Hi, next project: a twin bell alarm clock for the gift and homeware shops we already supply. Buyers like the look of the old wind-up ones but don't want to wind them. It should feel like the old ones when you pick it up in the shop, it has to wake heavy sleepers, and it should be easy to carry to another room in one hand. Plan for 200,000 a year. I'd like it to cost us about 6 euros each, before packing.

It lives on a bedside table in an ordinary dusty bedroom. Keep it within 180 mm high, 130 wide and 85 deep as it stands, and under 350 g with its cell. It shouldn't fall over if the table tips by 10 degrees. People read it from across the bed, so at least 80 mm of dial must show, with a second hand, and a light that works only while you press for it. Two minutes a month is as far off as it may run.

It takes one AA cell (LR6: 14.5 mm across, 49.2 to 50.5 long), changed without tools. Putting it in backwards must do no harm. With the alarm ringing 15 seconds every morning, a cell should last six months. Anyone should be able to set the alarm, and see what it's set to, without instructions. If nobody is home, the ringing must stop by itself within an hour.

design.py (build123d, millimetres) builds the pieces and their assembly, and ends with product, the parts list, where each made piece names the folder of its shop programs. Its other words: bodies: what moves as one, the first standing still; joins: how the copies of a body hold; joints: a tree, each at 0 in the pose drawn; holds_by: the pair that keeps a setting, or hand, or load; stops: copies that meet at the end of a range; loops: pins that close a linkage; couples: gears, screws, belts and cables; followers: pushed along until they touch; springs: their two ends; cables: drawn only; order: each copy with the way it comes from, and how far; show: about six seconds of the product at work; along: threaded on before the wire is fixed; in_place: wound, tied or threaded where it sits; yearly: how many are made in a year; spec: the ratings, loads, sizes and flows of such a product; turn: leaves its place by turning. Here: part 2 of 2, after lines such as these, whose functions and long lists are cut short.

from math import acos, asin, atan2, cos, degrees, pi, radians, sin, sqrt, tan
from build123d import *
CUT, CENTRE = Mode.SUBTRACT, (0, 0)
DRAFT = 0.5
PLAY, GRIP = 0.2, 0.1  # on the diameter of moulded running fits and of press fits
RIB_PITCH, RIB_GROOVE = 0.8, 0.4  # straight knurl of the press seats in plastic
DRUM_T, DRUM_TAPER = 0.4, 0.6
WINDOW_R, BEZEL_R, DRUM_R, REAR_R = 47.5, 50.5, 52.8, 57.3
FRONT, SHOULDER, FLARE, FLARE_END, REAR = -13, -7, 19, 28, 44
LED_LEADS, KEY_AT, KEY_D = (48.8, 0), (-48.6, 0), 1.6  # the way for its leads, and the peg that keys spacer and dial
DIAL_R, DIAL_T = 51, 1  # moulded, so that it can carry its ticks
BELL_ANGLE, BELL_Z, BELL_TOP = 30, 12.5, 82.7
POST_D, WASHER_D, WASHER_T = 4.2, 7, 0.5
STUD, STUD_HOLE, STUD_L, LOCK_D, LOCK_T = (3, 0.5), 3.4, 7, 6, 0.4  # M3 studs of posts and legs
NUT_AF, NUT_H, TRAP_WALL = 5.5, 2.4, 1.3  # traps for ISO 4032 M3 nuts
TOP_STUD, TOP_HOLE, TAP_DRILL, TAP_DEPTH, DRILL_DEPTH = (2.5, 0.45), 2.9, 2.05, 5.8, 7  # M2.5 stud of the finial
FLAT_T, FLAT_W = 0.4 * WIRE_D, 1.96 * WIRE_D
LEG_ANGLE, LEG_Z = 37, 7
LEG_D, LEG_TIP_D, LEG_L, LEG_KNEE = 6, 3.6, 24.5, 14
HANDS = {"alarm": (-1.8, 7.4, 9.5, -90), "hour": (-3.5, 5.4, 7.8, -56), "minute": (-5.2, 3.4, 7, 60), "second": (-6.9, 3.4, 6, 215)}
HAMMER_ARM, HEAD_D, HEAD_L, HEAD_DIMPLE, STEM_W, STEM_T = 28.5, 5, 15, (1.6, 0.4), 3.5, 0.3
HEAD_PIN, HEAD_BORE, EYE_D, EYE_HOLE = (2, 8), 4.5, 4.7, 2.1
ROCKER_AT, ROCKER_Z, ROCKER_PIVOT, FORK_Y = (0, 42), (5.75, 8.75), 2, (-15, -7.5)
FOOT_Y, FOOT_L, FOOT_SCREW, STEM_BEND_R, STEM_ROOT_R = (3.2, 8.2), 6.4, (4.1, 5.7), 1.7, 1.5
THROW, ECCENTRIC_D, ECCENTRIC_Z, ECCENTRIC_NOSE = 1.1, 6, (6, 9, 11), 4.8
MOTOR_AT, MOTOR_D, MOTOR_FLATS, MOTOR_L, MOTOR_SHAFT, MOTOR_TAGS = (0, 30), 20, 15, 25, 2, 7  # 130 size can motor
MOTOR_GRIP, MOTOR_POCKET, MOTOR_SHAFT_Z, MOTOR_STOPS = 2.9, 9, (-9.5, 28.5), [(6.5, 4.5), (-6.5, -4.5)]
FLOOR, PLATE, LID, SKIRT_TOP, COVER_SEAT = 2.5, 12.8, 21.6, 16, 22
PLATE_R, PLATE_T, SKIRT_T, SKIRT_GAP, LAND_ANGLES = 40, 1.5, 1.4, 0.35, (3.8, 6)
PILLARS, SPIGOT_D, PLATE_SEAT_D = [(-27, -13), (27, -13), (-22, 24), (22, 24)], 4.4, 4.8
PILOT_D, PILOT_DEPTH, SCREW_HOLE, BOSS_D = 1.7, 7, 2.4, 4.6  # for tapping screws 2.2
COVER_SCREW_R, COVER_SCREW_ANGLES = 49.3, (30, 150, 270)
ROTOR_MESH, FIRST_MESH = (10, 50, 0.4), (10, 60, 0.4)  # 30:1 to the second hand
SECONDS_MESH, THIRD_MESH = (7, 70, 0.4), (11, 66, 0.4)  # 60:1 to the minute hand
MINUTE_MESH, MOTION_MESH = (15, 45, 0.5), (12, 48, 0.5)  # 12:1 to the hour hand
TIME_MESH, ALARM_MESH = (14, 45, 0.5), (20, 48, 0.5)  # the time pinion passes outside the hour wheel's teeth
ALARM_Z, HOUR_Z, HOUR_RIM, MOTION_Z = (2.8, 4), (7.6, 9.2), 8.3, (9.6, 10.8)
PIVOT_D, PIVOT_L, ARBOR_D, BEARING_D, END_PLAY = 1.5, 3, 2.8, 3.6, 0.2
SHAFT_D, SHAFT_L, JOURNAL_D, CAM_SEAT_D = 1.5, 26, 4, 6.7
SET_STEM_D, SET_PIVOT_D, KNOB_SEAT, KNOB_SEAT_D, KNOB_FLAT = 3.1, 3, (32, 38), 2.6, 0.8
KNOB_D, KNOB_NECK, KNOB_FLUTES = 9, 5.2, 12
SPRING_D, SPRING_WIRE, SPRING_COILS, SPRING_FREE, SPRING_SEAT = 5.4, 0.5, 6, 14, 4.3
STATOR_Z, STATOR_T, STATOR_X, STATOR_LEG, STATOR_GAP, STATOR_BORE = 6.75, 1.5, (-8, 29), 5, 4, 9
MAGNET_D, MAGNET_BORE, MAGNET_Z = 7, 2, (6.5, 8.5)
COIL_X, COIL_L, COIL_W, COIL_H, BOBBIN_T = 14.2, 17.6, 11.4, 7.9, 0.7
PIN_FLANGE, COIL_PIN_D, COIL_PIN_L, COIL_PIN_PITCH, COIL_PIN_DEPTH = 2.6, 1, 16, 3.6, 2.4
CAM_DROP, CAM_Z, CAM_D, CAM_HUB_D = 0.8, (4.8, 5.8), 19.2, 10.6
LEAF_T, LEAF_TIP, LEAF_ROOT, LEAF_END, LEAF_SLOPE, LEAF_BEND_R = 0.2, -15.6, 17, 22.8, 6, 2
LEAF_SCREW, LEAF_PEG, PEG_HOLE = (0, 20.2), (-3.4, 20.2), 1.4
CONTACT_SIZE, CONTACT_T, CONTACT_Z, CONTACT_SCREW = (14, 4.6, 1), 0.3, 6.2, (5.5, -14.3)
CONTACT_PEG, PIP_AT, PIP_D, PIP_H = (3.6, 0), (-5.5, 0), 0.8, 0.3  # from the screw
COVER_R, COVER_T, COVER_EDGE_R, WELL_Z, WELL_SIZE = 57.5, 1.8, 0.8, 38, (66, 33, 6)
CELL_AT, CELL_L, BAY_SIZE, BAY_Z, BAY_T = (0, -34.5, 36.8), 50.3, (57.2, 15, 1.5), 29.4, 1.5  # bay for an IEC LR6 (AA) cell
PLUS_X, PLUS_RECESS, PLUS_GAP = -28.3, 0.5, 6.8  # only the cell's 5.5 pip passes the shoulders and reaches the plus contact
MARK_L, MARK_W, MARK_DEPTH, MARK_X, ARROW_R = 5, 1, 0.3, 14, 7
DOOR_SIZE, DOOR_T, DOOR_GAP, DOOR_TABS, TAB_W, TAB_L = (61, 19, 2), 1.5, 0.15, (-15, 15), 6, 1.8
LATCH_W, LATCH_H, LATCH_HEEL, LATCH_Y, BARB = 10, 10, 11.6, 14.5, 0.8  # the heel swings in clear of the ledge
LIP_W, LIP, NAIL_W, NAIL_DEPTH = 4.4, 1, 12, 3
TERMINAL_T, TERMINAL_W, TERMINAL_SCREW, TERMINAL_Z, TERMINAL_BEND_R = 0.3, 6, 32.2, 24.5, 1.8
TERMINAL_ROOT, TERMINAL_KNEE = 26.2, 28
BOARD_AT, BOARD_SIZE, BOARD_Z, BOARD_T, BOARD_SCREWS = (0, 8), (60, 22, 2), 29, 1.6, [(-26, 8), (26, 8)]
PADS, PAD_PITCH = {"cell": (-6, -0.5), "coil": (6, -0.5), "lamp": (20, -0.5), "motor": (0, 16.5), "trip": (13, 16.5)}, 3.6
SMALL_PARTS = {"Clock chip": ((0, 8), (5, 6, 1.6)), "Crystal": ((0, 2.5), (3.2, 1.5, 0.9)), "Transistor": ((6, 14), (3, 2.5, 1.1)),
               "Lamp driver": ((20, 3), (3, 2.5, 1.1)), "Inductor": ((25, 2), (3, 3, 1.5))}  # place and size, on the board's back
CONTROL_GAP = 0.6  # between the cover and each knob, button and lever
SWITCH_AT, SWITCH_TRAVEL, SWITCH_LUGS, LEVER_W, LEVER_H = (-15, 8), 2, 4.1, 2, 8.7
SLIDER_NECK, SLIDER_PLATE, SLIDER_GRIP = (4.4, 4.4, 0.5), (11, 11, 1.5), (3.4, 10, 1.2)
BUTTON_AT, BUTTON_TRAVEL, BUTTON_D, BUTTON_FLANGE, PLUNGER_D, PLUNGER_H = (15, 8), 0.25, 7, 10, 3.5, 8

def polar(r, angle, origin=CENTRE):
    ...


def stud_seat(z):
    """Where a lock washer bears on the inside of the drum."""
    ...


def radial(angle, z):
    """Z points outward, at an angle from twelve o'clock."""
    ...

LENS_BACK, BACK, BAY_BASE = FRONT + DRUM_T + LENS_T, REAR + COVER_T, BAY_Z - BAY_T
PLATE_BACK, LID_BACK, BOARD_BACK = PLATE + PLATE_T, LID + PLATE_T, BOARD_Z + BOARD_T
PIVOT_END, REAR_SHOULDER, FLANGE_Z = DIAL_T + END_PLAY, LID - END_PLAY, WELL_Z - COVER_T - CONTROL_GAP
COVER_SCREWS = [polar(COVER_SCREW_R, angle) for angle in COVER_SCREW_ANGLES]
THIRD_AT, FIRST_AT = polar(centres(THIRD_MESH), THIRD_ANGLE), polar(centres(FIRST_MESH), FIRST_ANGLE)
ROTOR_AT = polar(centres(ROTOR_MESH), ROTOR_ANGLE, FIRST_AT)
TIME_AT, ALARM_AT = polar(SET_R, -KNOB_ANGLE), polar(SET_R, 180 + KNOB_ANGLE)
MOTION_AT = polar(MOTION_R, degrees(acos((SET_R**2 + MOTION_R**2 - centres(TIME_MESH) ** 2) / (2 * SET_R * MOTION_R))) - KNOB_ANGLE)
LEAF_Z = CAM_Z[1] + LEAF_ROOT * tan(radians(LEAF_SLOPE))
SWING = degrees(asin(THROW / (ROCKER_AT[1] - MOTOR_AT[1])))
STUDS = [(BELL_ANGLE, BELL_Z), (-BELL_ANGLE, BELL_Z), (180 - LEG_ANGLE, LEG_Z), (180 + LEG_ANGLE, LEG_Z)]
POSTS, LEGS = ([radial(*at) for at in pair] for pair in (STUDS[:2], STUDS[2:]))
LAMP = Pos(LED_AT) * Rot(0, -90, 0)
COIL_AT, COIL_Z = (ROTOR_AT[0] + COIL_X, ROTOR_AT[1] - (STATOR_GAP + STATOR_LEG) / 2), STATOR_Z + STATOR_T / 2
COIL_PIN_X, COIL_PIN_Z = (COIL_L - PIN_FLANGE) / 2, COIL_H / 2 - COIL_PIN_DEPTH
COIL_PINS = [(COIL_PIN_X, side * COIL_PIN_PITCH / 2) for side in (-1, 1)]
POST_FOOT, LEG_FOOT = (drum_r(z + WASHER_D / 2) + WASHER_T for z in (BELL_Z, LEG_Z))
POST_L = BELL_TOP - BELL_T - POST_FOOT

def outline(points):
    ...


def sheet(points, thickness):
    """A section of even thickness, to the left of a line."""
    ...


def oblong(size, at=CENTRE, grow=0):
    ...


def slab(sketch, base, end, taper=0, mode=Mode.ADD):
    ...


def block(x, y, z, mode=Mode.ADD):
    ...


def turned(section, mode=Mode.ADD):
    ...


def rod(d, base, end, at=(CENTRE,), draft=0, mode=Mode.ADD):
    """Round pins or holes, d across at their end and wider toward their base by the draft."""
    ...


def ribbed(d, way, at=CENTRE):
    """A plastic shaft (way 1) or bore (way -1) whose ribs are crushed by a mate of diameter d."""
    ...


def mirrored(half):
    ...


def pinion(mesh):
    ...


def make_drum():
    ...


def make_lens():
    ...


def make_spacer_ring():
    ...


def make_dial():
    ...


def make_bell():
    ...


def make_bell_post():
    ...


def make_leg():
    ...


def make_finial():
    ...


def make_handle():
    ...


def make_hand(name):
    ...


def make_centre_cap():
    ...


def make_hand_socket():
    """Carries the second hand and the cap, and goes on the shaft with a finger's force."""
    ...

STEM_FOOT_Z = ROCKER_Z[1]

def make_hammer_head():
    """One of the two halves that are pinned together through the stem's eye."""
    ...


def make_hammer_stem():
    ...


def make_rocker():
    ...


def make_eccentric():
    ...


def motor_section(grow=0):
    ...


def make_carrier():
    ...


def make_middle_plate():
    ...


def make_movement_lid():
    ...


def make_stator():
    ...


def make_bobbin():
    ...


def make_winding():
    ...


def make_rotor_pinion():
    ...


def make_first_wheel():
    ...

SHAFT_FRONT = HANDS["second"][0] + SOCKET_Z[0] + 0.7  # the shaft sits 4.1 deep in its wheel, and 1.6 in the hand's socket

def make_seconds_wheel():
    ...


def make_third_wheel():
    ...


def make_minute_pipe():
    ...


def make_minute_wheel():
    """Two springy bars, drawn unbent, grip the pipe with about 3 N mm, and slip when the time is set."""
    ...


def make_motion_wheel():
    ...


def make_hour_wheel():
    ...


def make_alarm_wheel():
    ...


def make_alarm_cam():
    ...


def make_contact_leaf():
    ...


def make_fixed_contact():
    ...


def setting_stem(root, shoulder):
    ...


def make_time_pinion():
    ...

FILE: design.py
def make_alarm_pinion():
    with BuildPart() as setter:
        slab(pinion(ALARM_MESH), ALARM_Z[0], SPRING_SEAT)
        rod(SET_PIVOT_D, PIVOT_END, ALARM_Z[1])
        setting_stem(ALARM_Z[1], PLATE - END_PLAY)
    return setter.part

def make_friction_spring():
    """Presses the alarm pinion on the carrier, so that the alarm stays set."""
    with BuildPart() as spring:
        rod(SPRING_D, 0, PLATE - SPRING_SEAT)
        rod(SPRING_D - 2 * SPRING_WIRE, 0, PLATE - SPRING_SEAT, mode=CUT)
    return spring.part


def make_knob():
    with BuildPart() as knob:
        with BuildSketch() as grip:
            Circle(KNOB_D / 2)
            with PolarLocations(KNOB_D / 2 + 0.3, KNOB_FLUTES, 180 / KNOB_FLUTES):
                Circle(0.8, mode=CUT)
        slab(grip.sketch, WELL_Z + 1, BACK, DRAFT)
        rod(KNOB_NECK, WELL_Z + 1, KNOB_SEAT[0], draft=DRAFT)
        rod(KNOB_NECK, BACK, WELL_Z + 2.2, draft=1, mode=CUT)
        with BuildSketch() as socket:
            add(ribbed(KNOB_SEAT_D, -1))
            with Locations((KNOB_FLAT, 0)):
                Rectangle(2, 4, align=(Align.MIN, Align.CENTER), mode=CUT)
        slab(socket.sketch, *KNOB_SEAT, mode=CUT)
    return knob.part


# Back cover, with the well for the controls and the bay for the cell
DOOR_EDGE, DOOR_Z, BARB_Z = DOOR_SIZE[1] / 2, BACK - DOOR_T, BACK - NAIL_DEPTH - BAY_T - PLAY
TERMINAL_SCREWS = [(side * TERMINAL_SCREW, CELL_AT[1]) for side in (-1, 1)]
MINUS_X = PLUS_X + CELL_L


def arrow():
    """The way in which a knob is turned, so that the pawls meet their notches ramp first."""
    with BuildSketch() as mark:
        with BuildLine():
            CenterArc(CENTRE, ARROW_R, 30, 60)
        trace(line_width=MARK_W)
        add(outline([(0.1, ARROW_R - 1.3), (0.1, ARROW_R + 1.3), (-2.8, ARROW_R - 0.4)]))
    return mark.sketch


def clock_mark():
    """A clock face, for the knob that sets the time."""
    with BuildSketch() as mark:
        Circle(3.6)
        Circle(2.8, mode=CUT)
        add(outline([(-0.4, -0.4), (1.7, -0.4), (1.7, 0.4), (0.4, 0.4), (0.4, 2.1), (-0.4, 2.1)]))
    return mark.sketch


def bell_mark():
    """A bell, for the knob that sets the alarm."""
    with BuildSketch() as mark:
        add(outline(mirrored([(3.4, -2), (2.2, -0.6), (2.2, 3, 2.1)])))
        with Locations((0, -2.2)):
            Circle(1.1)
    return mark.sketch


def on_mark():
    """ON, at the side to which the alarm's switch slides."""
    with BuildSketch() as mark:
        with Locations((-3, 0)):
            Circle(2)
            Circle(1.2, mode=CUT)
        add(outline([(0, -2), (0.8, -2), (0.8, 0.6), (2.5, -2), (3.4, -2), (3.4, 2), (2.6, 2), (2.6, -0.6), (0.9, 2), (0, 2)]))
    return mark.sketch


def cover_pockets():
    """The well, the bay and the other hollows that open to the back."""
    y, shoulders = CELL_AT[1], BAY_SIZE[0] / 2 + PLUS_X + PLUS_RECESS + 0.1
    with BuildPart() as pockets:
        slab(oblong(WELL_SIZE), BACK, WELL_Z, 2)
        slab(oblong(DOOR_SIZE, CELL_AT, DOOR_GAP), BACK, DOOR_Z)
        slab(oblong((BAY_SIZE[0] - shoulders, *BAY_SIZE[1:]), (shoulders / 2, y), DOOR_GAP), BACK, BAY_Z, DRAFT)
        slab(oblong((4, PLUS_GAP, 0.3), (2 - DOOR_GAP - BAY_SIZE[0] / 2, y)), BACK, BAY_Z, DRAFT)
        slab(oblong((LATCH_W + 0.8, 8, 0.3), (0, y + LATCH_Y + DOOR_GAP - 4)), BACK, DOOR_Z - LATCH_H - 1, DRAFT)
        slab(oblong((NAIL_W, 8, 0.5), (0, y + LATCH_Y + 2)), BACK, BACK - NAIL_DEPTH, DRAFT)  # lets a fingernail under the latch's lip
        for x in DOOR_TABS:
            block((x - TAB_W / 2 - 0.3, x + TAB_W / 2 + 0.3), (y - DOOR_EDGE - DOOR_GAP, y), (DOOR_Z - 2.9, BACK))
        rod(4.6, BACK, COVER_SEAT + PLATE_T, COVER_SCREWS, DRAFT)
        for x, size in ((-MARK_X, (MARK_L, MARK_W)), (-MARK_X, (MARK_W, MARK_L)), (MARK_X, (MARK_L, MARK_W))):  # plus and minus
            slab(oblong((*size, 0.2), (x, y)), BAY_Z, BAY_Z - MARK_DEPTH)
        for at in (TIME_AT, ALARM_AT):
            slab(Pos(at) * arrow(), WELL_Z, WELL_Z - MARK_DEPTH)
        for at, mark in ((polar(11, 0, TIME_AT), clock_mark()), (polar(11, 180, ALARM_AT), bell_mark()), (polar(12.5, 0, SWITCH_AT), on_mark())):
            slab(Pos(at) * mark, WELL_Z, WELL_Z - MARK_DEPTH)
    return pockets.part

def make_back_cover():
    y = CELL_AT[1]
    with BuildPart() as cover:
        lip = REAR_R - DRUM_T - 0.15
        turned(outline([(0, BACK), (COVER_R, BACK, COVER_EDGE_R), (COVER_R, REAR), (lip, REAR), (lip - 0.1, REAR - 3), (lip - 1.3, REAR - 3), (lip - 1.4, REAR), (0, REAR)]))
        slab(oblong(WELL_SIZE, grow=COVER_T), REAR, WELL_Z - COVER_T, 2)
        slab(oblong(DOOR_SIZE, CELL_AT, 1.3), REAR, DOOR_Z - BAY_T)
        block((-2, 2), (-COVER_SCREW_R, y), (DOOR_Z - BAY_T, REAR))  # ties the lower boss to the door's frame
        slab(oblong(BAY_SIZE, CELL_AT, BAY_T + DOOR_GAP), REAR, BAY_BASE, DRAFT)
        block((-NAIL_W / 2 - BAY_T, NAIL_W / 2 + BAY_T), (y + LATCH_Y - 3, -WELL_SIZE[1] / 2), (BARB_Z + PLAY, REAR))  # ledge for the barbs
        rod(BOSS_D, REAR, TERMINAL_Z, TERMINAL_SCREWS, DRAFT)
        rod(7, REAR, COVER_SEAT, COVER_SCREWS, DRAFT)
        rod(3, REAR, PLATE_BACK + MOTOR_L + 0.4, [(MOTOR_AT[0] + x, MOTOR_AT[1] + up) for x, up in MOTOR_STOPS], DRAFT)  # stand behind the motor's end cap, clear of its boss and shaft
        add(cover_pockets(), mode=CUT)
        rod(SCREW_HOLE, COVER_SEAT, REAR, COVER_SCREWS, mode=CUT)
        rod(PILOT_D, TERMINAL_Z, REAR - 5, TERMINAL_SCREWS, DRAFT, CUT)
        for x in ((PLUS_X - TERMINAL_T - 0.1, PLUS_X + 1.5), (MINUS_X - 3, BAY_SIZE[0] / 2 - 0.1)):  # windows for the cell contacts
            block(x, (y - TERMINAL_W / 2 - 0.2, y + TERMINAL_W / 2 + 0.2), (BAY_BASE, BAY_Z), CUT)
        for x in DOOR_TABS:
            block((x - TAB_W / 2 - 0.3, x + TAB_W / 2 + 0.3), (y - DOOR_EDGE - 2.5, y), (DOOR_Z - BAY_T, REAR), CUT)
        for d, places in ((KNOB_NECK, [TIME_AT, ALARM_AT]), (BUTTON_D, [BUTTON_AT])):
            rod(d + 2 * CONTROL_GAP, WELL_Z - COVER_T, WELL_Z, places, mode=CUT)
        slab(oblong((SLIDER_NECK[0] + SWITCH_TRAVEL, *SLIDER_NECK[1:]), SWITCH_AT, CONTROL_GAP), WELL_Z - COVER_T, WELL_Z, mode=CUT)
    return cover.part


def latch_blade(points):
    """A section of the latch, drafted across its width."""
    with BuildPart() as blade:
        extrude(Plane.YZ * outline(points), LATCH_W, both=True)
        slab(oblong((LATCH_W, 40, 1)), BACK, BAY_Z, DRAFT, Mode.INTERSECT)
    return blade.part


def under_lip():
    """The gap between the two barbs, through which the lip's underside is formed."""
    with BuildPart() as gap:
        extrude(Plane.YZ * outline([(LATCH_Y - 0.2, BARB_Z - 2.4), (LATCH_Y + 2, BARB_Z - 2.4), (LATCH_Y + 2, DOOR_Z), (LATCH_Y - 0.1, DOOR_Z)]), LIP_W / 2, both=True)
    return gap.part

def make_battery_door():
    """Two tabs hook under the cover, and a U spring latches the other edge; a nail presses it back and lifts it by its lip."""
    inner, bend, under = BAY_SIZE[1] / 2, DOOR_Z - LATCH_H, REAR - PLAY
    with BuildPart() as door:
        slab(oblong(DOOR_SIZE), DOOR_Z, BACK)
        block((-LATCH_W / 2 - 1, LATCH_W / 2 + 1), (inner + 1, DOOR_EDGE), (DOOR_Z, BACK), CUT)
        add(latch_blade([(inner, DOOR_Z), (inner + 0.1, bend, 1.8), (LATCH_HEEL, bend, 1.8), (LATCH_Y - 0.2, BARB_Z - 2.4), (LATCH_Y + BARB, BARB_Z - 0.5),
                         (LATCH_Y + BARB, BARB_Z), (LATCH_Y, BARB_Z), (LATCH_Y - 0.05, BACK), (LATCH_Y - 1.1, BACK), (LATCH_Y - 1.2, BARB_Z - 2.2),
                         (LATCH_HEEL - 0.6, bend + 1, 0.9), (inner + 1.1, bend + 1, 0.9), (inner + 1, DOOR_Z)]))
        add(under_lip(), mode=CUT)
        block((-LIP_W / 2, LIP_W / 2), (LATCH_Y - 0.5, LATCH_Y + LIP), (DOOR_Z, BACK))
        tab = [(-inner - 0.2, DOOR_Z), (-inner - 0.2, under - 1.2), (-DOOR_EDGE - TAB_L, under - 1.2), (-DOOR_EDGE - TAB_L, under - 0.25), (-DOOR_EDGE, under), (-DOOR_EDGE, DOOR_Z)]
        for x in DOOR_TABS:
            extrude(Plane.YZ.offset(x) * outline(tab), TAB_W / 2, both=True)
    return door.part


# The cell's contacts, each from its tip to the end of its foot: the minus one springs, the plus one lies against the bay's end
TERMINAL_FOOT, TERMINAL_END = TERMINAL_Z - TERMINAL_T, TERMINAL_SCREW + 5
MINUS_LINE = [(MINUS_X + 2.9, CELL_AT[2] + 4.5), (MINUS_X - 0.36, CELL_AT[2], TERMINAL_BEND_R + TERMINAL_T), (TERMINAL_ROOT, TERMINAL_KNEE, TERMINAL_BEND_R),
              (TERMINAL_ROOT, TERMINAL_FOOT, TERMINAL_BEND_R + TERMINAL_T), (TERMINAL_END, TERMINAL_FOOT)]
PLUS_LINE = [(-PLUS_X, CELL_AT[2] + 4), (-PLUS_X, TERMINAL_FOOT, 2 * TERMINAL_T), (TERMINAL_END, TERMINAL_FOOT)]


def make_cell_contact(line=MINUS_LINE):
    with BuildPart() as contact:
        extrude(Plane.XZ * sheet(line, TERMINAL_T), TERMINAL_W / 2, both=True)
        rod(SCREW_HOLE, TERMINAL_FOOT, TERMINAL_Z, [(TERMINAL_SCREW, 0)], mode=CUT)
    return contact.part


def make_plus_contact():
    return make_cell_contact(PLUS_LINE)


def make_light_button():
    with BuildPart() as button:
        rod(BUTTON_FLANGE, FLANGE_Z - 1, FLANGE_Z)
        rod(BUTTON_D, FLANGE_Z, BACK - 0.5, draft=DRAFT)
        fillet(button.edges().sort_by(Axis.Z)[-1], 0.8)
        slab(ribbed(PLUNGER_D, -1), BOARD_BACK, BOARD_BACK + PLUNGER_H, mode=CUT)
        rod(PLUNGER_D - 1, BOARD_BACK + PLUNGER_H, BACK - 2.5, draft=DRAFT, mode=CUT)
    return button.part


SLIDER_Z = WELL_Z + 0.4


def make_switch_slider():
    """Pressed on the switch's lever through the cover; its plate hides the slot."""
    with BuildPart() as slider:
        slab(oblong(SLIDER_PLATE), SLIDER_Z, SLIDER_Z + COVER_T)
        slab(oblong(SLIDER_GRIP), SLIDER_Z + COVER_T, BACK, 2)
        slab(oblong(SLIDER_NECK), SLIDER_Z, FLANGE_Z, DRAFT)
        with BuildSketch() as socket:
            Rectangle(LEVER_W - GRIP, LEVER_W - GRIP)
            with PolarLocations((LEVER_W - GRIP) / 2, 4):
                Circle(RIB_GROOVE / 2)
        slab(socket.sketch, FLANGE_Z, BOARD_BACK + LEVER_H, mode=CUT)
    return slider.part


def make_board():
    with BuildPart() as board:
        slab(oblong(BOARD_SIZE, BOARD_AT), 0, BOARD_T)
        rod(SCREW_HOLE, 0, BOARD_T, BOARD_SCREWS, mode=CUT)
        rod(1.5, 0, BOARD_T, [polar(SWITCH_LUGS, angle, SWITCH_AT) for angle in (0, 180)], mode=CUT)  # for the slide switch's lugs
    return board.part


# Bought parts
def make_round(*steps, bore=0):
    """A stack of cylinders (d, from, to)."""
    with BuildPart() as part:
        for step in steps:
            rod(*step)
        if bore:
            rod(bore, -100, 100, mode=CUT)
    return part.part


def make_screw(length):
    with BuildPart() as screw:
        turned(outline([(0, -length), (0.2, -length), (1.1, 1.8 - length), (1.1, 0), (2.1, 0), (2.1, 1.8, 1), (0, 1.8)]))
        for x, y in ((1.1, 0.25), (0.25, 1.1)):
            block((-x, x), (-y, y), (0.8, 1.8), CUT)
    return screw.part


def make_nut():
    with BuildPart() as nut:
        with BuildSketch():
            RegularPolygon(NUT_AF / 2, 6, major_radius=False)
            Circle(STUD[0] / 2, mode=CUT)
        extrude(amount=NUT_H)
    return nut.part


def make_motor():
    with BuildPart() as motor:
        slab(motor_section(), 0, MOTOR_L)
        rod(6, -1.6, 0)
        rod(10, MOTOR_L, MOTOR_L + 2)
        rod(MOTOR_SHAFT + 0.1, *MOTOR_SHAFT_Z, mode=CUT)
        for x in (-MOTOR_TAGS, MOTOR_TAGS):
            block((x - 0.8, x + 0.8), (-0.2, 0.2), (MOTOR_L, MOTOR_L + 2))
    return motor.part


def make_lamp():
    with BuildPart() as lamp:
        turned(outline([(0, 0), (1.9, 0), (1.9, 1), (1.5, 1), (1.5, 5.15, 1.4), (0, 5.15)]))
        block((-0.25, 0.25), (-1.5, 1.5), (-1.2, 0))
        block((0.25, 3), (-1.5, 1.5), (-1.2, -0.7))  # the legs are bent toward the back
    return lamp.part


def make_slide_switch():
    with BuildPart() as switch:
        block((-4.3, 4.3), (-2.15, 2.15), (0, 4.7))
        block((-1 - SWITCH_TRAVEL / 2, 1 + SWITCH_TRAVEL / 2), (-1.05, 1.05), (2, 4.7), CUT)
    return switch.part


def make_slide_lever():
    with BuildPart() as lever:
        block((-LEVER_W / 2, LEVER_W / 2), (-LEVER_W / 2, LEVER_W / 2), (2, LEVER_H))
    return lever.part


def make_small_part(name):
    """A part that is soldered flat on the board, at its place there."""
    at, size = SMALL_PARTS[name]
    with BuildPart() as part:
        with Locations(at):
            Box(*size, align=(Align.CENTER, Align.CENTER, Align.MIN))
    return part.part


def make_tact_switch():
    with BuildPart() as switch:
        block((-3, 3), (-3, 3), (0, 3.5))
        rod(PLUNGER_D + 0.1, 2 - BUTTON_TRAVEL, 3.5, mode=CUT)
    return switch.part


# The clock leans back on the tips of its legs and the rim of its cover
TOE_Y = (LEG_FOOT + LEG_L - 0.4) * cos(radians(LEG_ANGLE)) + LEG_TIP_D / 2 * sin(radians(LEG_ANGLE))
HEEL_Y, HEEL_Z = COVER_R - COVER_EDGE_R, BACK - COVER_EDGE_R
LEAN = degrees(atan2(TOE_Y - COVER_R + 0.03, HEEL_Z - LEG_Z - 0.3))
CLOCK = Pos(0, 0, COVER_EDGE_R) * Rot(-LEAN, 0, 0) * Pos(0, -HEEL_Z, HEEL_Y) * Plane((0, 0, 0), x_dir=(-1, 0, 0), z_dir=(0, 1, 0)).location


def put(at=CENTRE, z=0, angle=0):
    return CLOCK * Pos(*at[:2], z) * Rot(0, 0, angle)


def meshed(angle, at, count, mate_at, mate_count):
    """The angle at which a mate's teeth fall between those of a wheel."""
    line = degrees(atan2(mate_at[1] - at[1], mate_at[0] - at[0]))
    return line + 180 + ((line - angle) * count + 180) / mate_count


if __name__ == "__main__":
    hour, alarm = HANDS["hour"][3], HANDS["alarm"][3]
    motion = meshed(hour, CENTRE, MOTION_MESH[1], MOTION_AT, MOTION_MESH[0])
    minute = meshed(motion, MOTION_AT, MINUTE_MESH[1], CENTRE, MINUTE_MESH[0])
    third = meshed(minute, CENTRE, THIRD_MESH[1], THIRD_AT, THIRD_MESH[0])
    seconds = meshed(third, THIRD_AT, SECONDS_MESH[1], CENTRE, SECONDS_MESH[0])
    first = meshed(seconds, CENTRE, FIRST_MESH[1], FIRST_AT, FIRST_MESH[0])
    rotor = meshed(first, FIRST_AT, ROTOR_MESH[1], ROTOR_AT, ROTOR_MESH[0])
    time_set = put(TIME_AT, 0, meshed(motion, MOTION_AT, TIME_MESH[1], TIME_AT, TIME_MESH[0]))
    alarm_set = put(ALARM_AT, 0, meshed(alarm, CENTRE, ALARM_MESH[1], ALARM_AT, ALARM_MESH[0]))
    hammer = put(ROCKER_AT, 0, SWING)
    head = hammer * Pos(0, HAMMER_ARM, BELL_Z)
    coil, lever = put(COIL_AT, COIL_Z), put(SWITCH_AT) * Pos(-SWITCH_TRAVEL / 2, 0)
    posts, legs = [CLOCK * p for p in POSTS], [CLOCK * p for p in LEGS]
    feet = [p * Pos(0, 0, POST_FOOT) for p in posts] + [p * Pos(0, 0, LEG_FOOT) for p in legs]
    seats = [CLOCK * radial(angle, z) * Pos(0, 0, stud_seat(z)) * Rot(180, 0, 30) for angle, z in STUDS]
    screws = ([put(at, LID_BACK) for at in PILLARS] + [put(at, BOARD_BACK) for at in BOARD_SCREWS] + [put(at, COVER_SEAT + PLATE_T) for at in COVER_SCREWS]
              + [put(at, TERMINAL_FOOT) * Rot(180, 0, 0) for at in TERMINAL_SCREWS])
    short_screws = [put(CONTACT_SCREW, CONTACT_Z + CONTACT_T), hammer * Pos(*FOOT_SCREW, STEM_FOOT_Z + STEM_T), put(LEAF_SCREW, LEAF_Z + LEAF_T)]
    bell, post, leg, finial, nut, knob = make_bell(), make_bell_post(), make_leg(), make_finial(), make_nut(), make_knob()
    head_half, coil_pin, screw, short_screw = make_hammer_head(), make_round((COIL_PIN_D, 0, COIL_PIN_L)), make_screw(6.5), make_screw(5)
    washer, lock_washer = make_round((WASHER_D, 0, WASHER_T), bore=3.2), make_round((LOCK_D, 0, LOCK_T), bore=3.2)
    hand = {name: put(CENTRE, z, angle) * make_hand(name) for name, (z, _, _, angle) in HANDS.items()}

    assembly = Compound(children=[
        put() * make_drum(),  # Drum-1
        put() * make_lens(),  # Lens-1
        put() * make_spacer_ring(),  # Spacer ring-1
        put() * make_dial(),  # Dial-1
        *[p * Pos(0, 0, BELL_TOP) * Rot(180, 0, 0) * bell for p in posts],  # Bell
        *[p * post for p in feet[:2]],  # Bell post
        *[p * Pos(0, 0, BELL_TOP + FLAT_T) * finial for p in posts],  # Finial
        put(z=BELL_Z) * make_handle(),  # Handle-1
        *[p * leg for p in feet[2:]],  # Leg
        *[p * Pos(0, 0, -WASHER_T) * washer for p in feet],  # Washer
        *[p * lock_washer for p in seats],  # Lock washer
        *[p * Pos(0, 0, LOCK_T) * nut for p in seats],  # Nut
        hand["alarm"],  # Alarm hand-1
        hand["hour"],  # Hour hand-1
        hand["minute"],  # Minute hand-1
        hand["second"],  # Second hand-1
        put(z=HANDS["second"][0]) * make_centre_cap(),  # Centre cap-1
        put(z=HANDS["second"][0]) * make_hand_socket(),  # Hand socket-1
        *[head * Rot(0, side, 0) * Pos(0, 0, STEM_T / 2) * head_half for side in (-90, 90)],  # Hammer head
        head * Rot(0, 90, 0) * Pos(0, 0, -HEAD_PIN[1] / 2) * make_round((HEAD_PIN[0], 0, HEAD_PIN[1])),  # Head pin-1
        hammer * make_hammer_stem(),  # Hammer stem-1
        hammer * make_rocker(),  # Rocker-1
        put(MOTOR_AT, 0, SWING) * make_eccentric(),  # Eccentric-1
        put(MOTOR_AT, PLATE_BACK) * make_motor(),  # Motor-1
        put(MOTOR_AT, PLATE_BACK) * make_round((MOTOR_SHAFT, *MOTOR_SHAFT_Z)),  # Motor shaft-1
        put() * make_carrier(),  # Carrier-1
        put() * make_middle_plate(),  # Middle plate-1
        put() * make_movement_lid(),  # Movement lid-1
        put(ROTOR_AT, STATOR_Z) * make_stator(),  # Stator-1
        coil * make_bobbin(),  # Bobbin-1
        coil * make_winding(),  # Coil winding-1
        *[coil * Pos(*at, COIL_PIN_Z) * coil_pin for at in COIL_PINS],  # Coil pin
        put(ROTOR_AT, 0, rotor) * make_rotor_pinion(),  # Rotor pinion-1
        put(ROTOR_AT) * make_round((MAGNET_D, *MAGNET_Z), bore=MAGNET_BORE),  # Rotor magnet-1
        put(FIRST_AT, 0, first) * make_first_wheel(),  # First wheel-1
        put(angle=seconds) * make_seconds_wheel(),  # Seconds wheel-1
        put(z=SHAFT_FRONT) * make_round((SHAFT_D, 0, SHAFT_L)),  # Seconds shaft-1
        put(THIRD_AT, 0, third) * make_third_wheel(),  # Third wheel-1
        put(angle=minute) * make_minute_wheel(),  # Minute wheel-1
        put(angle=minute) * make_minute_pipe(),  # Minute pipe-1
        put(MOTION_AT, 0, motion) * make_motion_wheel(),  # Motion wheel-1
        put(angle=hour) * make_hour_wheel(),  # Hour wheel-1
        put(angle=hour) * make_alarm_cam(),  # Alarm cam-1

        put(angle=alarm) * make_alarm_wheel(),  # Alarm wheel-1
        put() * make_contact_leaf(),  # Contact leaf-1
        put(CONTACT_SCREW, CONTACT_Z) * make_fixed_contact(),  # Fixed contact-1
        time_set * make_time_pinion(),  # Time pinion-1
        alarm_set * make_alarm_pinion(),  # Alarm pinion-1
        put(ALARM_AT, SPRING_SEAT) * make_friction_spring(),  # Friction spring-1
        *[p * knob for p in (time_set, alarm_set)],  # Knob
        put(z=BOARD_Z) * make_board(),  # Board-1
        put(SWITCH_AT, BOARD_BACK) * make_slide_switch(),  # Alarm switch-1
        lever * Pos(0, 0, BOARD_BACK) * make_slide_lever(),  # Alarm switch lever-1
        lever * make_switch_slider(),  # Switch slider-1
        put(BUTTON_AT, BOARD_BACK) * make_tact_switch(),  # Light switch-1
        put(BUTTON_AT, BOARD_BACK) * make_round((PLUNGER_D, 2, PLUNGER_H)),  # Light switch plunger-1
        put(BUTTON_AT) * make_light_button(),  # Light button-1
        put(z=BOARD_BACK) * make_small_part("Clock chip"),  # Clock chip-1
        put(z=BOARD_BACK) * make_small_part("Crystal"),  # Crystal-1
        put(z=BOARD_BACK) * make_small_part("Transistor"),  # Transistor-1
        put(z=BOARD_BACK) * make_small_part("Lamp driver"),  # Lamp driver-1
        put(z=BOARD_BACK) * make_small_part("Inductor"),  # Inductor-1
        CLOCK * LAMP * make_lamp(),  # LED-1
        put() * make_back_cover(),  # Back cover-1
        put(CELL_AT) * make_cell_contact(),  # Cell contact-1
        put(CELL_AT, 0, 180) * make_plus_contact(),  # Plus contact-1
        put((MINUS_X, CELL_AT[1]), CELL_AT[2]) * Rot(0, -90, 0) * make_round((14.3, 0, 49.1), (5.1, 49.1, CELL_L)),  # Cell-1
        put(CELL_AT) * make_battery_door(),  # Battery door-1
        *[p * screw for p in screws],  # Screw
        *[p * short_screw for p in short_screws],  # Short screw
    ])


def spot(at, z):
    return list((CLOCK * Pos(*at[:2], z)).position)


def way(x, y, z):
    return list(Vector(spot((x, y), z)) - Vector(spot(CENTRE, 0)))


def made(name, material, finish, **more):
    return {name: {"folder": name.lower().replace(" ", "_"), "material": material, "finish": finish, **more}}


def thread(male, size, start, end):
    return {"male": male, "d": size[0], "pitch": size[1], "from": [0, 0, start], "to": [0, 0, end]}


def hinge(name, at=CENTRE, z=PLATE, **more):
    return {"name": name, "type": "hinge", "on": "frame", "moves": name, "at": spot(at, z), "axis": BEHIND, **more}


def geared(follows, drive, follower, driver, ratio):
    return {"follows": follows, "drive": drive, "ratio": -ratio, "between": [follower, driver]}


def lead(colour, pads, side, *route):
    """A lead from a pad of the board."""
    pad = (PADS[pads][0] + side * PAD_PITCH / 2, PADS[pads][1])
    points = [(*pad, BOARD_Z), (*pad, BOARD_Z - 2), *route]
    return {"d": 0.9, "finish": colour + " rubber", "through": [["frame", spot(p, p[2])] for p in points]}


def step(*copies, side=None, travel=50, **more):
    return {"put": list(copies), "from": side or BEHIND, "travel": travel, **more}


def copies(name, first, last):
    return [f"{name}-{n}" for n in range(first, last + 1)]


BEHIND, AHEAD = way(0, 0, 1), way(0, 0, -1)
OUTWARD = [list((CLOCK * p).z_axis.direction) for p in POSTS + LEGS]
ALONG_HEAD, ALONG_STEM = polar(1, SWING), polar(1, 90 + SWING)
ACETAL, WHITE, STEEL = "acetal (POM)", "#e9f0f2 paint", "cold-heading steel C10C"
MOTOR, SLIDE_SWITCH, TACT_SWITCH = "DC motor 130 size 1.5 V 0.4 W, 3 ohm winding", "slide switch SPDT 8.6 x 4.3, 2 mm travel, 0.1 A", "tactile switch 6 x 6 x 8, 1.6 N, 50 mA"

COIL_TOP, PIN_TOP = COIL_Z + (COIL_H - 0.6) / 2, COIL_Z + COIL_PIN_Z + COIL_PIN_L
PIN_PLACES = {side: (COIL_AT[0] + x, COIL_AT[1] + y) for side, (x, y) in zip((-1, 1), COIL_PINS)}
CONTACT_EDGE = -CONTACT_SCREW[1] - PIP_D / 2
LEAF_SWING = round(degrees((CAM_Z[1] + CONTACT_EDGE * tan(radians(LEAF_SLOPE)) - CONTACT_Z - CONTACT_T - PIP_H) / (LEAF_ROOT + CONTACT_EDGE)), 2)
NEXT_HOUR = (HANDS["alarm"][3] - HANDS["hour"][3] + 330) * ALARM_MESH[1] / ALARM_MESH[0]

product = {
    "name": "Twin bell alarm clock",
    "yearly": 200000,
    "pieces": {
        **made("Drum", "steel DC01", WHITE),
        **made("Bell", "steel DC01", WHITE),
        **made("Bell post", STEEL, "chrome", threads=[thread(True, STUD, 0, -STUD_L), thread(False, TOP_STUD, POST_L, POST_L - TAP_DEPTH)]),
        **made("Leg", STEEL, "chrome", threads=[thread(True, STUD, 0, -STUD_L)]),
        **made("Finial", STEEL, "chrome", threads=[thread(True, TOP_STUD, 0, -STUD_L)]),  # with thread lock against the bell's shaking
        **made("Handle", STEEL, "chrome"),
        **made("Hammer head", "brass C260", "chrome"),
        **made("Hammer stem", "stainless spring steel 301", "stainless steel", flexible=True),
        **made("Centre cap", "brass C260", "chrome"),
        **made("Hand socket", ACETAL, "black plastic"),
        **made("Alarm hand", "aluminium 5052-H32", "aluminium"),
        **made("Hour hand", "aluminium 5052-H32", "black paint"),
        **made("Minute hand", "aluminium 5052-H32", "black paint"),
        **made("Second hand", "aluminium 5052-H32", "black paint"),
        **made("Lens", "PS", "clear"),
        **made("Spacer ring", "HIPS", "#e4eaf6 plastic"),
        **made("Dial", "HIPS", "#e2dee2 plastic"),
        **made("Carrier", "ABS", "black plastic"),
        **made("Middle plate", "ABS", "white plastic"),
        **made("Movement lid", "ABS", "black plastic"),
        **made("Back cover", "ABS", "black plastic"),
        **made("Battery door", "ABS", "black plastic"),
        **made("Knob", ACETAL, "black plastic"),
        **made("Light button", ACETAL, "black plastic"),
        **made("Switch slider", ACETAL, "black plastic"),
        **made("Bobbin", "PA6", "white plastic"),
        **made("Rocker", "PA6", "white plastic"),
        **made("Eccentric", ACETAL, "white plastic"),
        **made("Rotor pinion", ACETAL, "white plastic"),
        **made("First wheel", ACETAL, "white plastic"),
        **made("Seconds wheel", ACETAL, "white plastic"),
        **made("Third wheel", ACETAL, "white plastic"),
        **made("Minute wheel", ACETAL, "white plastic", flexible=True),
        **made("Minute pipe", ACETAL, "black plastic"),
        **made("Motion wheel", ACETAL, "white plastic"),
        **made("Hour wheel", ACETAL, "black plastic"),
        **made("Alarm wheel", ACETAL, "white plastic"),
        **made("Alarm cam", ACETAL, "white plastic"),
        **made("Time pinion", ACETAL, "white plastic"),
        **made("Alarm pinion", ACETAL, "white plastic"),
        **made("Stator", "steel DC01", "steel"),
        **made("Contact leaf", "phosphor bronze", "silver", flexible=True),
        **made("Fixed contact", "brass C260", "silver"),
        **made("Cell contact", "stainless spring steel 301", "nickel", flexible=True),
        **made("Plus contact", "brass C260", "nickel"),
        **made("Friction spring", "stainless steel 304", "stainless steel"),
        **made("Board", "FR4", "green plastic"),
        "Motor": {"bought": MOTOR, "finish": "zinc steel", "grams": 16},
        "Motor shaft": {"bought": MOTOR, "finish": "steel", "grams": 0.85},
        "Coil winding": {"bought": "enamelled copper wire 0.09, coil of 3000 turns, 200 ohm 1.5 V", "finish": "copper", "material": "copper", "grams": 4},  # the wire is bought, and wound on the bobbin
        "Coil pin": {"bought": f"tinned terminal pin {COIL_PIN_D} x {COIL_PIN_L}", "finish": "tin", "material": "brass C260", "grams": 0.1},
        "Rotor magnet": {"bought": "ferrite ring magnet 7 x 2 x 2, isotropic Y10 (0.22 T), magnetised across", "finish": "blackened steel", "grams": 0.3},
        "Alarm switch": {"bought": SLIDE_SWITCH, "finish": "steel", "grams": 0.5},
        "Alarm switch lever": {"bought": SLIDE_SWITCH, "finish": "black plastic", "grams": 0.1},
        "Light switch": {"bought": TACT_SWITCH, "finish": "black plastic", "grams": 0.3},
        "Light switch plunger": {"bought": TACT_SWITCH, "finish": "black plastic", "grams": 0.1},
        "Lock washer": {"bought": "toothed lock washer DIN 6797 A3.2", "finish": "zinc steel", "material": "spring steel", "grams": 0.06},
        "Clock chip": {"bought": "quartz clock chip 1.5 V, SO-8, alternating pulses of 46.9 ms each second", "finish": "black plastic", "grams": 0.08},
        "Crystal": {"bought": "watch crystal 32.768 kHz, 20 ppm, 3.2 x 1.5", "finish": "steel", "grams": 0.02},
        "Transistor": {"bought": "NPN transistor 1 A, low saturation voltage, SOT-23", "finish": "black plastic", "grams": 0.01},
        "Lamp driver": {"bought": "step-up LED driver for one cell, from 0.9 V, 10 mA, SOT-23", "finish": "black plastic", "grams": 0.01},
        "Inductor": {"bought": "power inductor 3 x 3 x 1.5, to suit the LED driver", "finish": "black plastic", "grams": 0.05},
        "LED": {"bought": "white LED 3 mm, 60 degree beam, 3 V 20 mA", "finish": "clear", "grams": 0.1},
        "Cell": {"bought": "CELL AA"},
        "Seconds shaft": {"bought": f"ISO2338 {SHAFT_D}x{SHAFT_L}"},
        "Head pin": {"bought": f"ISO2338 {HEAD_PIN[0]}x{HEAD_PIN[1]}"},
        "Washer": {"bought": "ISO7089 M3", "finish": "chrome"},
        "Nut": {"bought": "ISO4032 M3"},
        "Screw": {"bought": "TAPPING 2.2x6.5"},
        "Short screw": {"bought": "TAPPING 2.2x5"},
    },
    "bodies": {
        "frame": ["Drum-1"],
        "rotor": ["Rotor pinion-1", "Rotor magnet-1"],
        "first": ["First wheel-1"],
        "seconds": ["Seconds wheel-1", "Seconds shaft-1", "Hand socket-1", "Centre cap-1", "Second hand-1"],
        "third": ["Third wheel-1"],
        "minute": ["Minute wheel-1"],
        "time set": ["Minute pipe-1", "Minute hand-1"],
        "motion": ["Motion wheel-1"],
        "hour": ["Hour wheel-1", "Hour hand-1"],
        "time knob": ["Time pinion-1", "Knob-1"],
        "alarm knob": ["Alarm pinion-1", "Knob-2"],
        "alarm": ["Alarm wheel-1", "Alarm hand-1"],
        "cam": ["Alarm cam-1"],
        "leaf": ["Contact leaf-1"],
        "motor": ["Motor shaft-1", "Eccentric-1"],
        "hammer": ["Rocker-1", "Hammer stem-1", "Hammer head-1", "Hammer head-2", "Head pin-1", "Short screw-2"],
        "switch": ["Alarm switch lever-1", "Switch slider-1"],
        "button": ["Light switch plunger-1", "Light button-1"],
    },
    "joins": [[a + "-1", b + "-1", "press"] for a, b in (
        ("Alarm hand", "Alarm wheel"), ("Hour hand", "Hour wheel"), ("Minute hand", "Minute pipe"), ("Second hand", "Hand socket"),
        ("Centre cap", "Hand socket"), ("Hand socket", "Seconds shaft"), ("Seconds shaft", "Seconds wheel"), ("Rotor magnet", "Rotor pinion"),
        ("Stator", "Carrier"), ("Bobbin", "Stator"), ("LED", "Spacer ring"), ("Motor", "Middle plate"), ("Eccentric", "Motor shaft"),
        ("Knob", "Time pinion"), ("Light button", "Light switch plunger"), ("Hammer head", "Head pin"),
        ("Middle plate", "Carrier"), ("Switch slider", "Alarm switch lever"), ("Coil pin", "Bobbin"))] + [["Coil pin-2", "Bobbin-1", "press"],
        ["Hammer head-2", "Head pin-1", "press"], ["Knob-2", "Alarm pinion-1", "press"], ["Coil winding-1", "Bobbin-1", "linked"],
        ["Dial-1", "Carrier-1", "glue"], ["Alarm switch-1", "Board-1", "solder"], ["Light switch-1", "Board-1", "solder"],
        *[[name + "-1", "Board-1", "solder"] for name in SMALL_PARTS],
        ["Battery door-1", "Back cover-1", "snap"]],
    "joints": [
        hinge("rotor", ROTOR_AT), hinge("first", FIRST_AT), hinge("seconds"), hinge("third", THIRD_AT), hinge("minute"),
        hinge("motion", MOTION_AT), hinge("hour"), hinge("time knob", TIME_AT), hinge("alarm"),
        hinge("alarm knob", ALARM_AT, holds_by=["Alarm pinion-1", "Carrier-1"]),
        hinge("time set", on="minute", holds_by=["Minute wheel-1", "Minute pipe-1"]), hinge("motor", MOTOR_AT), hinge("hammer", ROCKER_AT),
        hinge("leaf", (0, LEAF_ROOT), LEAF_Z, axis=way(1, 0, 0), range=[0, LEAF_SWING], flexes="Contact leaf-1"),  # it bends along its whole length
        {"name": "cam", "type": "slide", "on": "hour", "moves": "cam", "at": spot(CENTRE, CAM_Z[0]), "axis": AHEAD, "range": [0, CAM_DROP]},
        {"name": "switch", "type": "slide", "on": "frame", "moves": "switch", "at": spot(SWITCH_AT, BOARD_BACK + 3), "axis": way(1, 0, 0),
         "range": [0, SWITCH_TRAVEL], "holds_by": ["Alarm switch-1", "Alarm switch lever-1"]},
        {"name": "button", "type": "slide", "on": "frame", "moves": "button", "at": spot(BUTTON_AT, BOARD_BACK + 3), "axis": AHEAD, "range": [0, BUTTON_TRAVEL]},
    ],
    "couples": [
        geared("first", "rotor", "First wheel-1", "Rotor pinion-1", ROTOR_MESH[0] / ROTOR_MESH[1]),
        geared("seconds", "first", "Seconds wheel-1", "First wheel-1", FIRST_MESH[0] / FIRST_MESH[1]),
        geared("third", "seconds", "Third wheel-1", "Seconds wheel-1", SECONDS_MESH[0] / SECONDS_MESH[1]),
        geared("minute", "third", "Minute wheel-1", "Third wheel-1", THIRD_MESH[0] / THIRD_MESH[1]),
        geared("motion", "minute", "Motion wheel-1", "Minute pipe-1", MINUTE_MESH[0] / MINUTE_MESH[1]),
        geared("motion", "time set", "Motion wheel-1", "Minute pipe-1", MINUTE_MESH[0] / MINUTE_MESH[1]),  # the same mesh; in setting, the knob drives it
        geared("hour", "motion", "Hour wheel-1", "Motion wheel-1", MOTION_MESH[0] / MOTION_MESH[1]),
        geared("time knob", "motion", "Time pinion-1", "Motion wheel-1", TIME_MESH[1] / TIME_MESH[0]),
        geared("alarm", "alarm knob", "Alarm wheel-1", "Alarm pinion-1", ALARM_MESH[0] / ALARM_MESH[1]),
    ],
    "loops": [{"between": ["hammer", "motor"], "type": "slot", "at": spot(polar(THROW, SWING, MOTOR_AT), sum(ROCKER_Z) / 2), "axis": BEHIND, "along": way(*ALONG_STEM, 0)}],
    "followers": [{"joint": "cam", "between": ["Alarm cam-1", "Alarm wheel-1"], "toward": 1}, {"joint": "leaf", "between": ["Contact leaf-1", "Alarm cam-1"], "toward": 1}],
    "springs": [{"copy": "Contact leaf-1", "from": ["frame", spot(LEAF_SCREW, LEAF_Z)], "to": ["cam", spot(CENTRE, CAM_Z[1])]},
                {"copy": "Friction spring-1", "from": ["alarm knob", spot(ALARM_AT, SPRING_SEAT)], "to": ["frame", spot(ALARM_AT, PLATE)]}],
    "stops": [{"joint": "leaf", "at": LEAF_SWING, "between": ["Contact leaf-1", "Fixed contact-1"]}],
    "cables": [
        *[lead(colour, "cell", side, (side * 7, -15, 26), (side * 9, -40, 25.5), (side * 19, -41, 25.5), (side * 24, -22, 25.5), (side * 37, -22, 24), (side * 37.5, -29, 22),
               (side * 36, CELL_AT[1], TERMINAL_FOOT)) for colour, side in (("red", -1), ("black", 1))],  # with slack to lift the cover
        *[lead("yellow", "coil", side, (9 + side, -13, 25), (12 + side, -22, 26), (x - 1.5, y + 0.5, 26.3), (x, y, PIN_TOP)) for side, (x, y) in PIN_PLACES.items()],
        *[{"d": 0.1, "finish": "copper", "through": [["frame", spot((x - back, y), z)] for back, z in ((2.5, COIL_TOP), (1.6, COIL_TOP + 0.6), (0.5, COIL_TOP + 0.8))]}
          for x, y in PIN_PLACES.values()],  # the winding's ends are wrapped on the pins and soldered
        *[lead(colour, "lamp", side, (33, side * 1.3 - 2, 26.5), (45, side * 1.3, 24), (LED_LEADS[0], side * 0.6, 13), (LED_LEADS[0], side * 0.6, FLOOR), (LED_LEADS[0] + 0.3, side * 0.6, DIAL_T),
               tuple((LAMP * Pos(3, side * 1.2, -1)).position)) for colour, side in (("red", -1), ("black", 1))],
        *[lead(colour, "motor", side, (side * 9, 19.5, 27), (side * 13.5, 23, 30), (side * 13, 28, 38), (side * 10.5, 30, 42), (side * MOTOR_TAGS, MOTOR_AT[1], PLATE_BACK + MOTOR_L + 2))
          for colour, side in (("red", -1), ("black", 1))],
        lead("blue", "trip", -1, (13, 6, 25), (19, -10, 25), (17.8, -18.8, 24), (17.6, -19, 17), (17.4, -19, 12.5), (14, -16.8, 9.3), (11.5, -14.5, CONTACT_Z + CONTACT_T)),
        lead("blue", "trip", 1, (16, 24, 25.5), (16, 30, 24), (16, 30, 17), (15.5, 29, 12.5), (11.5, 22.5, 10), (3.7, 20.5, LEAF_Z + LEAF_T)),
    ],
    "order": [  # the leads are soldered and threaded as their parts go in
        step("Carrier-1"), step("Alarm wheel-1"), step("Alarm pinion-1"), step("Friction spring-1"), step("Fixed contact-1"), step("Short screw-1"),
        step("Alarm cam-1"), step("Contact leaf-1"), step("Short screw-3"), step("Hour wheel-1"), step("Motion wheel-1"), step("Time pinion-1"),
        {"group": "minute", "steps": [step("Minute pipe-1"), step("Minute wheel-1")]}, step("@minute"),
        {"group": "coil", "steps": [step("Bobbin-1"), step("Coil pin-1", "Coil pin-2"), {"put": ["Coil winding-1"], "in_place": "wound"}]},
        {"group": "stator", "steps": [step("Stator-1"), step("@coil", side=way(-1, 0, 0))]}, step("@stator"),
        {"group": "rotor", "steps": [step("Rotor pinion-1"), step("Rotor magnet-1", side=AHEAD)]}, step("@rotor"),
        step("Rocker-1"),
        {"group": "ringer", "steps": [step("Middle plate-1"), step("Motor-1", "Motor shaft-1"), step("Eccentric-1", side=AHEAD)]}, step("@ringer"),
        {"group": "seconds", "steps": [step("Seconds wheel-1"), step("Seconds shaft-1", side=AHEAD)]}, step("@seconds"),
        step("First wheel-1"), step("Third wheel-1"), step("Movement lid-1"), step(*copies("Screw", 1, 4)),
        {"group": "board", "steps": [step("Board-1"), step(*[name + "-1" for name in SMALL_PARTS]), step("Alarm switch-1", "Alarm switch lever-1"), step("Light switch-1", "Light switch plunger-1"), step("Light button-1")]},
        step("@board"), step("Screw-5", "Screw-6"),
        *[step(name + "-1", side=AHEAD) for name in ("Dial", "Alarm hand", "Hour hand", "Minute hand")],  # the hands go on at twelve, just as the alarm trips
        {"group": "second hand", "steps": [step("Centre cap-1"), step("Hand socket-1"), step("Second hand-1")]}, step("@second hand", side=AHEAD),
        {"group": "lamp", "steps": [step("Spacer ring-1"), step("LED-1", side=way(1, 0, 0), travel=12)]},
        *[step(name, side=AHEAD, travel=70) for name in ("@lamp", "Lens-1", "Drum-1")],
        step(*copies("Lock washer", 1, 4)), step(*copies("Nut", 1, 4)),  # a stud driver turns the posts by their tapped ends, and a nylon collet the legs
        *[step(name, side=OUTWARD[n], travel=20) for n, bolt in enumerate(("Bell post-1", "Bell post-2", "Leg-1", "Leg-2")) for name in (f"Washer-{n + 1}", bolt)],
        {"group": "hammer", "steps": [step("Hammer head-1"), step("Head pin-1", side=way(*ALONG_HEAD, 0)), step("Hammer stem-1", side=way(*ALONG_HEAD, 0)), step("Hammer head-2", side=way(*ALONG_HEAD, 0))]},
        {"put": ["@hammer"], "path": [way(0, 0, 1.1), way(-1.5, 0, 0), way(0, 30, 0)]}, step("Short screw-2"),
        {"group": "cover", "steps": [step("Back cover-1"), step("Cell contact-1", "Plus contact-1", side=AHEAD), step("Screw-10", "Screw-11", side=AHEAD)]},
        step("@cover"), step(*copies("Screw", 7, 9)), step("Knob-1", "Knob-2", "Switch slider-1"),
        *[step(f"Bell-{n}", side=OUTWARD[n - 1], travel=25) for n in (1, 2)], step("Handle-1", side=way(0, 1, 0), travel=20),
        *[step(f"Finial-{n}", side=OUTWARD[n - 1], travel=15) for n in (1, 2)], step("Cell-1", travel=25),

        {"put": ["Battery door-1"], "turn": {"at": spot((0, CELL_AT[1] - DOOR_EDGE), BACK), "axis": way(1, 0, 0), "angle": 50}, "from": BEHIND, "travel": 25},
    ],
    "show": [
        {"move": {"rotor": 2700}, "seconds": 1.2, "steady": True},
        {"move": {"alarm knob": NEXT_HOUR}, "seconds": 0.8},
        {"move": {"switch": SWITCH_TRAVEL, "time set": 420}, "seconds": 1.2},
        {"move": {"motor": 3600}, "seconds": 2, "steady": True},
        {"move": {"switch": 0, "button": BUTTON_TRAVEL}, "seconds": 0.3},
        {"light": True, "seconds": 0.8},
    ],
    "spec": {"volts": 1.5, "watts": 0.45, "size": [115, None, 160], "grams": 300},
}
